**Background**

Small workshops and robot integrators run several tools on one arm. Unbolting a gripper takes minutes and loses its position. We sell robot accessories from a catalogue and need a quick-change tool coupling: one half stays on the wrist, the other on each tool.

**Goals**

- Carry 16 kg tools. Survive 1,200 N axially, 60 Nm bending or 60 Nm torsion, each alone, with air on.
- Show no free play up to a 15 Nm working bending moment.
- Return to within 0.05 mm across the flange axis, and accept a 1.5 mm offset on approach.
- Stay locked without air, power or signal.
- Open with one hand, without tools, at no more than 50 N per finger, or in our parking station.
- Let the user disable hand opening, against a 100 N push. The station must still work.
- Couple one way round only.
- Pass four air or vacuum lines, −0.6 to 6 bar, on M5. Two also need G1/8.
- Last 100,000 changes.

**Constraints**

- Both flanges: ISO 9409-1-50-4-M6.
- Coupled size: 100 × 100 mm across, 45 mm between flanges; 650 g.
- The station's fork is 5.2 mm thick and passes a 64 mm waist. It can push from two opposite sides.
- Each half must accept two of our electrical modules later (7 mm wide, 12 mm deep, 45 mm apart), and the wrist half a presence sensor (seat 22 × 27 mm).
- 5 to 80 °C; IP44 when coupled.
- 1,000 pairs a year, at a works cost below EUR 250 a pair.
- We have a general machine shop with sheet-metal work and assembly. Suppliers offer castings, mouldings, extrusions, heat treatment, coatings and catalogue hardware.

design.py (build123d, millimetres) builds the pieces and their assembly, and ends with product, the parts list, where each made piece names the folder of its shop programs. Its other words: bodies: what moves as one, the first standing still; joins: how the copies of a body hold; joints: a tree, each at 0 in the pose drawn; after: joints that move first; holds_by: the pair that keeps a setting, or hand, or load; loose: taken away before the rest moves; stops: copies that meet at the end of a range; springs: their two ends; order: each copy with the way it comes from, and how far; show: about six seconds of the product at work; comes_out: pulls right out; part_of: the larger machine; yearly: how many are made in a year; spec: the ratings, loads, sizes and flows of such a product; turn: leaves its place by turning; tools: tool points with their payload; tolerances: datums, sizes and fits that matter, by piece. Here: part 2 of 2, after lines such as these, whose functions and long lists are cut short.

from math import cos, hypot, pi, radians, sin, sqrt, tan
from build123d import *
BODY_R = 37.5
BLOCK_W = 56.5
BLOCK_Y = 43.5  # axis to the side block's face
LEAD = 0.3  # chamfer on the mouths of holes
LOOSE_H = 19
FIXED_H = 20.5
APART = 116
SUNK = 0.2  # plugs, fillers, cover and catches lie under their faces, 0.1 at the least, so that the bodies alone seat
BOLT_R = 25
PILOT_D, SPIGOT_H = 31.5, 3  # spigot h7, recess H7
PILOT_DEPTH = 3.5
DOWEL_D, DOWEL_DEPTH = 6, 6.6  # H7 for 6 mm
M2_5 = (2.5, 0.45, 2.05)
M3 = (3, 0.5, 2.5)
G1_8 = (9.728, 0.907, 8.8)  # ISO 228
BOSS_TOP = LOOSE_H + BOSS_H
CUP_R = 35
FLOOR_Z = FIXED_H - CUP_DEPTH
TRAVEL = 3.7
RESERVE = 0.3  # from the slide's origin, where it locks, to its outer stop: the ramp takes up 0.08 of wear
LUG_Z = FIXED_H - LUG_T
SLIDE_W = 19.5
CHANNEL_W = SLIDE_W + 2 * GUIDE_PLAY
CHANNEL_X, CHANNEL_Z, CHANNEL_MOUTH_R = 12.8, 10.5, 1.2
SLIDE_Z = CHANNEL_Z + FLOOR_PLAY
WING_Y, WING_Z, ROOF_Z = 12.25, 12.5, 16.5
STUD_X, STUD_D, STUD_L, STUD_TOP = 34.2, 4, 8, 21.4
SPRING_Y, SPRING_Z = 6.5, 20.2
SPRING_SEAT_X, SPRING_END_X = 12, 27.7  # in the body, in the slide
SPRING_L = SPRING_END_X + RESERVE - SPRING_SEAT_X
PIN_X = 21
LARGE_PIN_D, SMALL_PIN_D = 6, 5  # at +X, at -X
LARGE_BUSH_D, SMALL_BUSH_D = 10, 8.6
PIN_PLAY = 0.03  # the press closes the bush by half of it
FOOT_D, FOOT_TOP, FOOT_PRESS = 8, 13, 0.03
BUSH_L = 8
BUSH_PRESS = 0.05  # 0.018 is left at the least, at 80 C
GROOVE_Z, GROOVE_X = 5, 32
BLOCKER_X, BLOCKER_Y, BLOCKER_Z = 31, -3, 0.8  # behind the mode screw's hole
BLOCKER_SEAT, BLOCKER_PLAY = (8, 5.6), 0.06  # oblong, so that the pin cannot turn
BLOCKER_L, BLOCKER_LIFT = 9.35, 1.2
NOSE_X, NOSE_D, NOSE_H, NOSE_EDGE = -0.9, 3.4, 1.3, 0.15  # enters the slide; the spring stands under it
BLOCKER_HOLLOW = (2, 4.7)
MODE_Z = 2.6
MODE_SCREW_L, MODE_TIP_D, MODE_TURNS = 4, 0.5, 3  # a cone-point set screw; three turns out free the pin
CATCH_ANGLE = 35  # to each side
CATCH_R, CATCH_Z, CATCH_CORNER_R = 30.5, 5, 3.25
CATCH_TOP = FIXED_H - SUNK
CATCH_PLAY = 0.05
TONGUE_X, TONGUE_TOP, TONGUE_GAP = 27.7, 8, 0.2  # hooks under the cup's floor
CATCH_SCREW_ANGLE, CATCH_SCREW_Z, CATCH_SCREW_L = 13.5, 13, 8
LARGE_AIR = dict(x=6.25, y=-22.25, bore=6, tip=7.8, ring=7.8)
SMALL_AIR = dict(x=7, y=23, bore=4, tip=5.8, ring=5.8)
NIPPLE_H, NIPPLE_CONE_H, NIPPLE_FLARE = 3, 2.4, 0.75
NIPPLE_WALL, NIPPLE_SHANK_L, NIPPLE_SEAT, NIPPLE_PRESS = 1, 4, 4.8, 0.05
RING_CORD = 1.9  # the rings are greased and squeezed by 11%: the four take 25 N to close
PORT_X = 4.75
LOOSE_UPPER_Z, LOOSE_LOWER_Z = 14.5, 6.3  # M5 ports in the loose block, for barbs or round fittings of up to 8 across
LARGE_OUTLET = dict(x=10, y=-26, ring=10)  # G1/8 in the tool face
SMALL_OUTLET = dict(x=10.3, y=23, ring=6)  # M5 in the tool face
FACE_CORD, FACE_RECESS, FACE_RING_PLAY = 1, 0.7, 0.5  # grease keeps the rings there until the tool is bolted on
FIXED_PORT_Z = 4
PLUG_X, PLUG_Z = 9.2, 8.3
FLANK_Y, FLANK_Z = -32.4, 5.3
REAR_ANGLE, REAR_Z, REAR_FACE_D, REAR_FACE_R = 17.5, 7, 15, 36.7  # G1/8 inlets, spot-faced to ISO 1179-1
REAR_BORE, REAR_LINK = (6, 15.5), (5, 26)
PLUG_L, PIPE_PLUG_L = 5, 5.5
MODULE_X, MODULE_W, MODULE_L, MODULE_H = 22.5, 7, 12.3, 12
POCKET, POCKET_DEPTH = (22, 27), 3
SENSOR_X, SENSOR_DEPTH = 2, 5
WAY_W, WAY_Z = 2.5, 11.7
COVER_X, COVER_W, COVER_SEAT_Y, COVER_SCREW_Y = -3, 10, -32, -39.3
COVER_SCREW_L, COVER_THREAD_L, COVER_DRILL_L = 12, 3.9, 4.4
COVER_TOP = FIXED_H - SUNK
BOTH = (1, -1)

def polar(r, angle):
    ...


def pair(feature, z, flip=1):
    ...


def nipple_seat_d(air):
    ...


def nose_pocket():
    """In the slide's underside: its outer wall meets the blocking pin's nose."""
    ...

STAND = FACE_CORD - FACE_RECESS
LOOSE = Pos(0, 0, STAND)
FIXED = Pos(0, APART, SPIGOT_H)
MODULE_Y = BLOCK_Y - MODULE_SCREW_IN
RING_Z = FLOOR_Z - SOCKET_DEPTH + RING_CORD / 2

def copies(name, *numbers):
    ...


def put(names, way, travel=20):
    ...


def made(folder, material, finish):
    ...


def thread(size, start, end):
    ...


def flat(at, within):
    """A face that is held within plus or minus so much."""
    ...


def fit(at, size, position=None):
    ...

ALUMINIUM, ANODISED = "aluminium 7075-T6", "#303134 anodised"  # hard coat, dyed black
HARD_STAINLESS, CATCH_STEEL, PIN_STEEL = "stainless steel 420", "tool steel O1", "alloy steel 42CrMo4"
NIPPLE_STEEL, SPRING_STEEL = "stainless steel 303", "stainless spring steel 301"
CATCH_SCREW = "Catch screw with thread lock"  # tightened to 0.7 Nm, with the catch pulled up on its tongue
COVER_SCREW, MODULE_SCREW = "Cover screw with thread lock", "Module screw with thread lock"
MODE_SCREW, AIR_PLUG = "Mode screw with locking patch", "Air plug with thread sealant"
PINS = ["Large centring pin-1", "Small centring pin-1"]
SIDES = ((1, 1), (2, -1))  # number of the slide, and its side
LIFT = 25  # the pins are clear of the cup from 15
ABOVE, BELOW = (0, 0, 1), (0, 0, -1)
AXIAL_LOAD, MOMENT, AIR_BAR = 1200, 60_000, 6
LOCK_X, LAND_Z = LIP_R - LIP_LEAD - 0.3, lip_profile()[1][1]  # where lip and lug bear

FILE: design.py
AIR_THRUST = sum(2 * AIR_BAR / 10 * pi / 4 * (air["tip"] + NIPPLE_FLARE) ** 2 for air in (LARGE_AIR, SMALL_AIR))
LOCK_LOAD = round(max(AXIAL_LOAD / 2, MOMENT / (LOCK_X + polar(BODY_R, CATCH_ANGLE)[0])) + AIR_THRUST / 2)
LAND = polar(LOCK_X, 10)  # a point of the land, beside the stud's notch
PIN_LOAD = round(MOMENT / (2 * PIN_X))
PASSAGES = [way for s in BOTH for way in (  # half, port, coupling
    (LOOSE, (s * PORT_X, BLOCK_Y - 1, LOOSE_UPPER_Z), (s * SMALL_AIR["x"], SMALL_AIR["y"], BOSS_TOP + 1)),
    (LOOSE, (s * PORT_X, BLOCK_Y - 1, LOOSE_LOWER_Z), (s * LARGE_AIR["x"], LARGE_AIR["y"], BOSS_TOP + 1)),
    (FIXED, (s * (BLOCK_W / 2 - 1), FLANK_Y, FLANK_Z), (s * SMALL_AIR["x"], -SMALL_AIR["y"], RING_Z)),
    (FIXED, (s * PORT_X, 1 - BLOCK_Y, FIXED_PORT_Z), (s * LARGE_AIR["x"], -LARGE_AIR["y"], RING_Z)))]

FIXED_STEPS = [
    {"put": ["Fixed body-1"]},
    put(["Large bush-1", "Small bush-1"], ABOVE),
    *[step for n, s in SIDES for step in (put([f"Catch-{n}"], (s, 0, 0)), put([f"{CATCH_SCREW}-{n}"], (*polar(s, CATCH_SCREW_ANGLE), 0)))],
    put(copies("Large socket ring", 1, 2) + copies("Small socket ring", 1, 2), ABOVE),
    put(copies(AIR_PLUG, 3, 4), (0, -1, 0), 10),
    *[put([f"Pipe plug-{n + 2}"], (*polar(1, 90 - s * REAR_ANGLE), 0)) for n, s in SIDES],
    put(["Lead cover-1"] + copies("Module filler", 3, 4), ABOVE),
    put([f"{COVER_SCREW}-1"], ABOVE),
    put(copies(MODULE_SCREW, 3, 4), BELOW),
]

# There are no electrics: the sensor and the transfer modules are options, and are not fitted.
product = {
    "name": "Passive robot tool changer, size 50",
    "yearly": 1000,
    "pieces": {
        "Loose body": made("loose_body", ALUMINIUM, ANODISED),
        "Fixed body": made("fixed_body", ALUMINIUM, ANODISED),
        "Slide": made("slide", HARD_STAINLESS, "stainless steel"),
        "Catch": made("catch", CATCH_STEEL, "dark grey phosphated steel"),
        "Large centring pin": made("large_pin", PIN_STEEL, "blackened steel"),
        "Small centring pin": made("small_pin", PIN_STEEL, "blackened steel"),
        "Large bush": made("large_bush", HARD_STAINLESS, "stainless steel"),
        "Small bush": made("small_bush", HARD_STAINLESS, "stainless steel"),
        "Large nipple": made("large_nipple", NIPPLE_STEEL, "stainless steel"),
        "Small nipple": made("small_nipple", NIPPLE_STEEL, "stainless steel"),
        "Blocking pin": made("blocking_pin", HARD_STAINLESS, "stainless steel"),
        "Slide spring": made("slide_spring", SPRING_STEEL, "stainless steel"),
        "Blocking spring": made("blocking_spring", SPRING_STEEL, "stainless steel"),
        "Lead cover": made("lead_cover", ALUMINIUM, ANODISED),
        "Module filler": made("module_filler", ALUMINIUM, ANODISED),
        "Stud": {"bought": "hardened dowel pin 4 m6 x 8, steel, ISO 8734", "material": "hardened steel, 60 HRC", "finish": "ground steel", "grams": 0.8},
        CATCH_SCREW: {"bought": f"ISO7380 M2.5x{CATCH_SCREW_L}", "finish": "zinc steel"},
        COVER_SCREW: {"bought": f"ISO10642 M2x{COVER_SCREW_L}", "finish": "zinc steel"},
        MODE_SCREW: {"bought": f"set screw with cone point M2.5 x {MODE_SCREW_L}, ISO 4027", "material": "alloy steel 45H", "finish": "blackened steel", "grams": 0.1,
                     "threads": [thread(M2_5, [0, 0, 0], [0, 0, (M2_5[0] - MODE_TIP_D) / 2 - MODE_SCREW_L])]},
        AIR_PLUG: {"bought": f"ISO4026 M5x{PLUG_L}", "finish": "zinc steel"},
        "Pipe plug": {"bought": "screw plug G1/8 x 5.5, hexagon socket, thread coated with sealant", "material": "steel", "finish": "zinc steel", "grams": 2.5,
                      "threads": [thread(G1_8, [0, 0, 0], [0, 0, -PIPE_PLUG_L])]},
        MODULE_SCREW: {"bought": "shoulder screw 4 x 6, M3, 12.9", "material": "alloy steel 12.9", "finish": "zinc steel", "grams": 1.7,
                         "threads": [thread(M3, [0, 0, -1.5], [0, 0, -7])]},
        **{name: {"bought": f"ORING {part['ring']}x{cord}", "material": "rubber NBR"} for name, part, cord in (
            ("Large socket ring", LARGE_AIR, RING_CORD), ("Small socket ring", SMALL_AIR, RING_CORD),
            ("Large face ring", LARGE_OUTLET, FACE_CORD), ("Small face ring", SMALL_OUTLET, FACE_CORD))},
    },
    "bodies": {
        "loose half": ["Loose body-1"],
        "fixed half": [name for step in FIXED_STEPS for name in step["put"]],
        **{f"slide {n}": [f"Slide-{n}", f"Stud-{n}"] for n, _ in SIDES},
        **{f"blocking pin {n}": [f"Blocking pin-{n}"] for n, _ in SIDES},
        **{f"mode screw {n}": [f"{MODE_SCREW}-{n}"] for n, _ in SIDES},
    },
    "joins": [
        *[[f"{size} nipple-{n}", "Loose body-1", "press"] for size in ("Large", "Small") for n, _ in SIDES],  # with sealant
        *[[f"{size} bush-1", "Fixed body-1", "press"] for size in ("Large", "Small")],
        *[[pin, "Loose body-1", "press"] for pin in PINS],
        *[[f"Stud-{n}", f"Slide-{n}", "press"] for n, _ in SIDES],
    ],
    "joints": [
        {"name": "change", "type": "turn-slide", "on": "loose half", "moves": "fixed half", "loose": True,
         "at": [0, APART / 2, (STAND + LOOSE_H + SPIGOT_H + FIXED_H) / 2], "axis": [0, 0, 1], "about": [1, 0, 0],
         "range": {"slide": [0, LIFT], "turn": [0, 180]}, "after": {"change.slide": LIFT}},
        *[{"name": f"slide {n}", "type": "slide", "on": "loose half", "moves": f"slide {n}",
           "at": [s * PIN_X, 0, STAND + ROOF_Z], "axis": [-s, 0, 0], "range": [0, TRAVEL]} for n, s in SIDES],
        *[{"name": f"mode {n}", "type": "screw", "on": "loose half", "moves": f"mode screw {n}", "pitch": M2_5[1], "comes_out": True,
           "at": [s * BODY_R, s * BLOCKER_Y, STAND + MODE_Z], "axis": [s, 0, 0], "range": [0, 3600]} for n, s in SIDES],
        *[{"name": f"block {n}", "type": "slide", "on": "loose half", "moves": f"blocking pin {n}",
           "at": [s * BLOCKER_X, s * BLOCKER_Y, STAND + GROOVE_Z], "axis": [0, 0, 1], "range": [0, BLOCKER_LIFT],
           "after": {f"mode {n}": 360 * MODE_TURNS}, "holds_by": [f"{MODE_SCREW}-{n}", f"Blocking pin-{n}"]} for n, s in SIDES],
    ],
    "stops": [
        *[{"joint": f"slide {n}", "at": at, "between": [f"Slide-{n}", other]}
          for n, _ in SIDES for at, other in ((0, PINS[n - 1]), (TRAVEL, "Loose body-1"))],
        *[{"joint": f"block {n}", "at": at, "between": [f"Blocking pin-{n}", other]}
          for n, _ in SIDES for at, other in ((0, "Loose body-1"), (BLOCKER_LIFT, f"Slide-{n}"))],
    ],
    "springs": [
        *[{"copy": f"Slide spring-{2 * n - 2 + k}", "from": ["loose half", [s * SPRING_SEAT_X, s * t * SPRING_Y, STAND + SPRING_Z]],
           "to": [f"slide {n}", [s * (SPRING_SEAT_X + SPRING_L), s * t * SPRING_Y, STAND + SPRING_Z]]} for n, s in SIDES for k, t in SIDES],
        *[{"copy": f"Blocking spring-{n}", "from": ["loose half", [s * (BLOCKER_X + NOSE_X), s * BLOCKER_Y, STAND + BLOCKER_Z]],
           "to": [f"blocking pin {n}", [s * (BLOCKER_X + NOSE_X), s * BLOCKER_Y, STAND + BLOCKER_Z + BLOCKER_HOLLOW[1]]]} for n, s in SIDES],
    ],
    "order": [  # both bodies are flushed first; at the end each half is coupled to a master and tried for play, release force and leaks
        {"put": ["Loose body-1"]},
        put(copies("Large nipple", 1, 2) + copies("Small nipple", 1, 2), ABOVE),
        put(copies(AIR_PLUG, 1, 2) + copies("Pipe plug", 1, 2), BELOW),
        # One side at a time, with the tool face up: one gripper holds the sprung piece in until its screw or pin has caught it
        *[step for n, s in SIDES for step in (
            {"group": f"block {n}", "steps": [{"put": [f"Blocking pin-{n}"]}, put([f"Blocking spring-{n}"], BELOW)]},
            put([f"@block {n}"], ABOVE, 30),
            put([f"{MODE_SCREW}-{n}"], (s, 0, 0)),
            {"group": f"slide {n}", "steps": [
                {"put": [f"Slide-{n}"]}, put([f"Stud-{n}"], ABOVE), put(copies("Slide spring", 2 * n - 1, 2 * n), (-s, 0, 0))]},
            put([f"@slide {n}"], (s, 0, 0), 35),
            put([PINS[n - 1]], BELOW, 40))],
        put(copies("Module filler", 1, 2), ABOVE),
        put(copies(MODULE_SCREW, 1, 2), BELOW),
        put(copies("Large face ring", 1, 2) + copies("Small face ring", 1, 2), BELOW),
        {"group": "fixed half", "steps": FIXED_STEPS},
        put(["@fixed half"], ABOVE, 40),
    ],
    "show": [
        {"move": {"change.slide": LIFT}, "seconds": 0.7},
        {"move": {"slide 1": TRAVEL, "slide 2": TRAVEL}, "seconds": 0.7},
        {"move": {"change.turn": 180}, "seconds": 1.5},
        {"move": {"change.slide": 0}, "seconds": 1},
        {"move": {"slide 1": RESERVE, "slide 2": RESERVE}, "seconds": 0.7},
        {"move": {"mode 1": 360 * MODE_TURNS, "mode 2": 360 * MODE_TURNS}, "seconds": 0.7},
        {"move": {"block 1": BLOCKER_LIFT, "block 2": BLOCKER_LIFT}, "seconds": 0.4},
        {"move": {"block 1": 0, "block 2": 0}, "seconds": 0.4},
        {"move": {"slide 1": TRAVEL, "slide 2": TRAVEL}, "seconds": 0.7},
        {"move": {"change.slide": LIFT}, "seconds": 0.7},
    ],
    "tools": [{"on": "Loose body-1", "at": [0, 0, STAND], "payload_kg": 16}],
    "part_of": "robot arm",
    "tolerances": {  # after the coat; heights are taken from the mating faces
        "Loose body": {"general": "ISO 2768-mK", "datums": [[0, MODULE_Y, LOOSE_H], [0, PILOT_D / 2, PILOT_DEPTH / 2], [DOWEL_D / 2, -BOLT_R, DOWEL_DEPTH / 2]], "features": [
            fit((0, PILOT_D / 2, PILOT_DEPTH / 2), "H7"), fit((0, -BOLT_R, DOWEL_DEPTH / 2), "H7", 0.04), flat((0, -BODY_R + 1.5, LOOSE_H), 0.015),
            *[fit(at, "H7", 0.04) for air in (LARGE_AIR, SMALL_AIR) for at in pair(air, BOSS_TOP - NIPPLE_SHANK_L / 2)],
            *[feature for s in BOTH for feature in (
                fit((s * PIN_X, 0, CHANNEL_Z / 2), "H6", 0.02), flat((s * LOCK_X, WING_Y - 1, ROOF_Z), 0.013), flat((s * PIN_X, SPRING_Y, CHANNEL_Z), 0.03),
                *[flat((s * PIN_X, t * CHANNEL_W / 2, LOOSE_H - 1), 0.02) for t in BOTH],
                *[flat((s * BLOCKER_X - s * BLOCKER_SEAT[1] / 2, s * BLOCKER_Y, GROOVE_Z), 0.03), flat((s * BLOCKER_X + s * BLOCKER_SEAT[1] / 2, s * BLOCKER_Y, GROOVE_Z - 0.5), 0.03)],
                flat((s * BLOCKER_X, s * BLOCKER_Y, BLOCKER_Z), 0.05), flat((s * MODULE_X, BLOCK_Y - MODULE_L + 2, LOOSE_H - MODULE_H), 0.05))]]},
        "Fixed body": {"general": "ISO 2768-mK", "datums": [[PLUG_X, -MODULE_Y, FIXED_H], [PILOT_D / 2, 0, -SPIGOT_H / 2], [DOWEL_D / 2, BOLT_R, DOWEL_DEPTH / 2]], "features": [
            fit((PILOT_D / 2, 0, -SPIGOT_H / 2), "h7"), fit((0, BOLT_R, DOWEL_DEPTH / 2), "H7", 0.04), flat((0, (BODY_R + CUP_R) / 2, FIXED_H), 0.015),
            *[fit(at, "H9", 0.04) for air in (LARGE_AIR, SMALL_AIR) for at in pair(air, RING_Z, -1)],
            flat((COVER_X, COVER_SEAT_Y - 3, WAY_Z), 0.05), fit((CATCH_R, 0, CATCH_SCREW_Z), [-0.05, 0.05], 0.04),
            flat((SENSOR_X + 2, POCKET[1] / 2 - 2, FLOOR_Z - SENSOR_DEPTH), 0.05),  # its floor is the wall of a rear inlet's link
            *[feature for s in BOTH for feature in (
                fit((s * PIN_X, 0, FLOOR_Z - BUSH_L / 2), "H7", 0.02), flat((s * (TONGUE_X + 1), 0, TONGUE_TOP), 0.013), flat((s * LOCK_X, 0, CATCH_Z), 0.02),
                fit((*polar(REAR_FACE_R - REAR_LINK[1] + 2, 90 - s * REAR_ANGLE), REAR_Z), "H12", 0.2), flat((s * MODULE_X, MODULE_L - BLOCK_Y - 2, FIXED_H - MODULE_H), 0.05))]]},
        "Slide": {"datums": [[LOCK_X, WING_Y - 1, ROOF_Z]], "features": [
            flat((*LAND, LAND_Z), 0.005), flat((PIN_X, SPRING_Y, SLIDE_Z), 0.01), *[flat((PIN_X + 5, t * SLIDE_W / 2, SPRING_Z), 0.01) for t in BOTH],
            fit((STUD_X, 0, ROOF_Z), "H5"), fit((*nose_pocket(), SLIDE_Z + NOSE_H / 3), "H10", 0.1)]},
        "Catch": {"datums": [[TONGUE_X + 1, 0, TONGUE_TOP]], "features": [
            flat((*LAND, LUG_Z), 0.005), flat((LOCK_X, 0, CATCH_Z + CATCH_PLAY), 0.01), flat((*polar(CUP_R, 10), CATCH_TOP), 0.05)]},
        **{name: {"features": [fit(((FOOT_D + FOOT_PRESS) / 2, 0, CHANNEL_Z / 2), "h5"), fit((0, (d - PIN_PLAY) / 2, BOSS_TOP + 4), "h5", 0.008)]}
           for name, d in (("Large centring pin", LARGE_PIN_D), ("Small centring pin", SMALL_PIN_D))},
        **{name: {"features": [fit(((d + BUSH_PRESS) / 2, 0, -BUSH_L / 2), "h6"), fit((bore / 2, 0, -BUSH_L / 2), "H5", 0.008)]}
           for name, d, bore in (("Large bush", LARGE_BUSH_D, LARGE_PIN_D), ("Small bush", SMALL_BUSH_D, SMALL_PIN_D))},
        **{name: {"features": [fit(((nipple_seat_d(air) + NIPPLE_PRESS) / 2, 0, -NIPPLE_SHANK_L / 2), "h6"), fit((air["tip"] / 2 + NIPPLE_FLARE, 0, LEAD), "h8", 0.02)]}
           for name, air in (("Large nipple", LARGE_AIR), ("Small nipple", SMALL_AIR))},
        "Lead cover": {"datums": [[COVER_X + 3, COVER_SCREW_Y, WAY_Z]], "features": [flat((COVER_X + 3, COVER_SCREW_Y, COVER_TOP), 0.05)]},
        "Module filler": {"datums": [[0, -MODULE_L / 2, 0]], "features": [flat((0, 0, MODULE_H - SUNK), 0.05)]},
    },
    "spec": {
        "grams": 550,
        "celsius": [5, 80],
        "ip": 44,  # when coupled
        "mates": [[body, face] for body in ("Loose body-1", "Fixed body-1") for face in ("PCD 50", "M5", "G1/8")],
        "loads": [
            *[{"on": f"Slide-{n}", "newtons": LOCK_LOAD, "way": list(ABOVE), "at": [s * (LAND[0] + RESERVE), LAND[1], STAND + LAND_Z]} for n, s in SIDES],
            *[{"on": f"Catch-{n}", "newtons": LOCK_LOAD, "way": list(ABOVE), "at": [s * LAND[0], APART + LAND[1], SPIGOT_H + LUG_Z]} for n, s in SIDES],
            *[{"on": PINS[n - 1], "newtons": PIN_LOAD, "way": [0, s, 0], "at": [s * PIN_X, 0, STAND + BOSS_TOP + 3]} for n, s in SIDES],
            *[{"in": body, "bar": AIR_BAR} for body in ("Loose body-1", "Fixed body-1")],
        ],
        "flows": [{"of": "air", "bar": AIR_BAR, "in": list((half * Pos(port)).position), "out": list((half * Pos(end)).position), "bore": 3.5} for half, port, end in PASSAGES],
    },
}
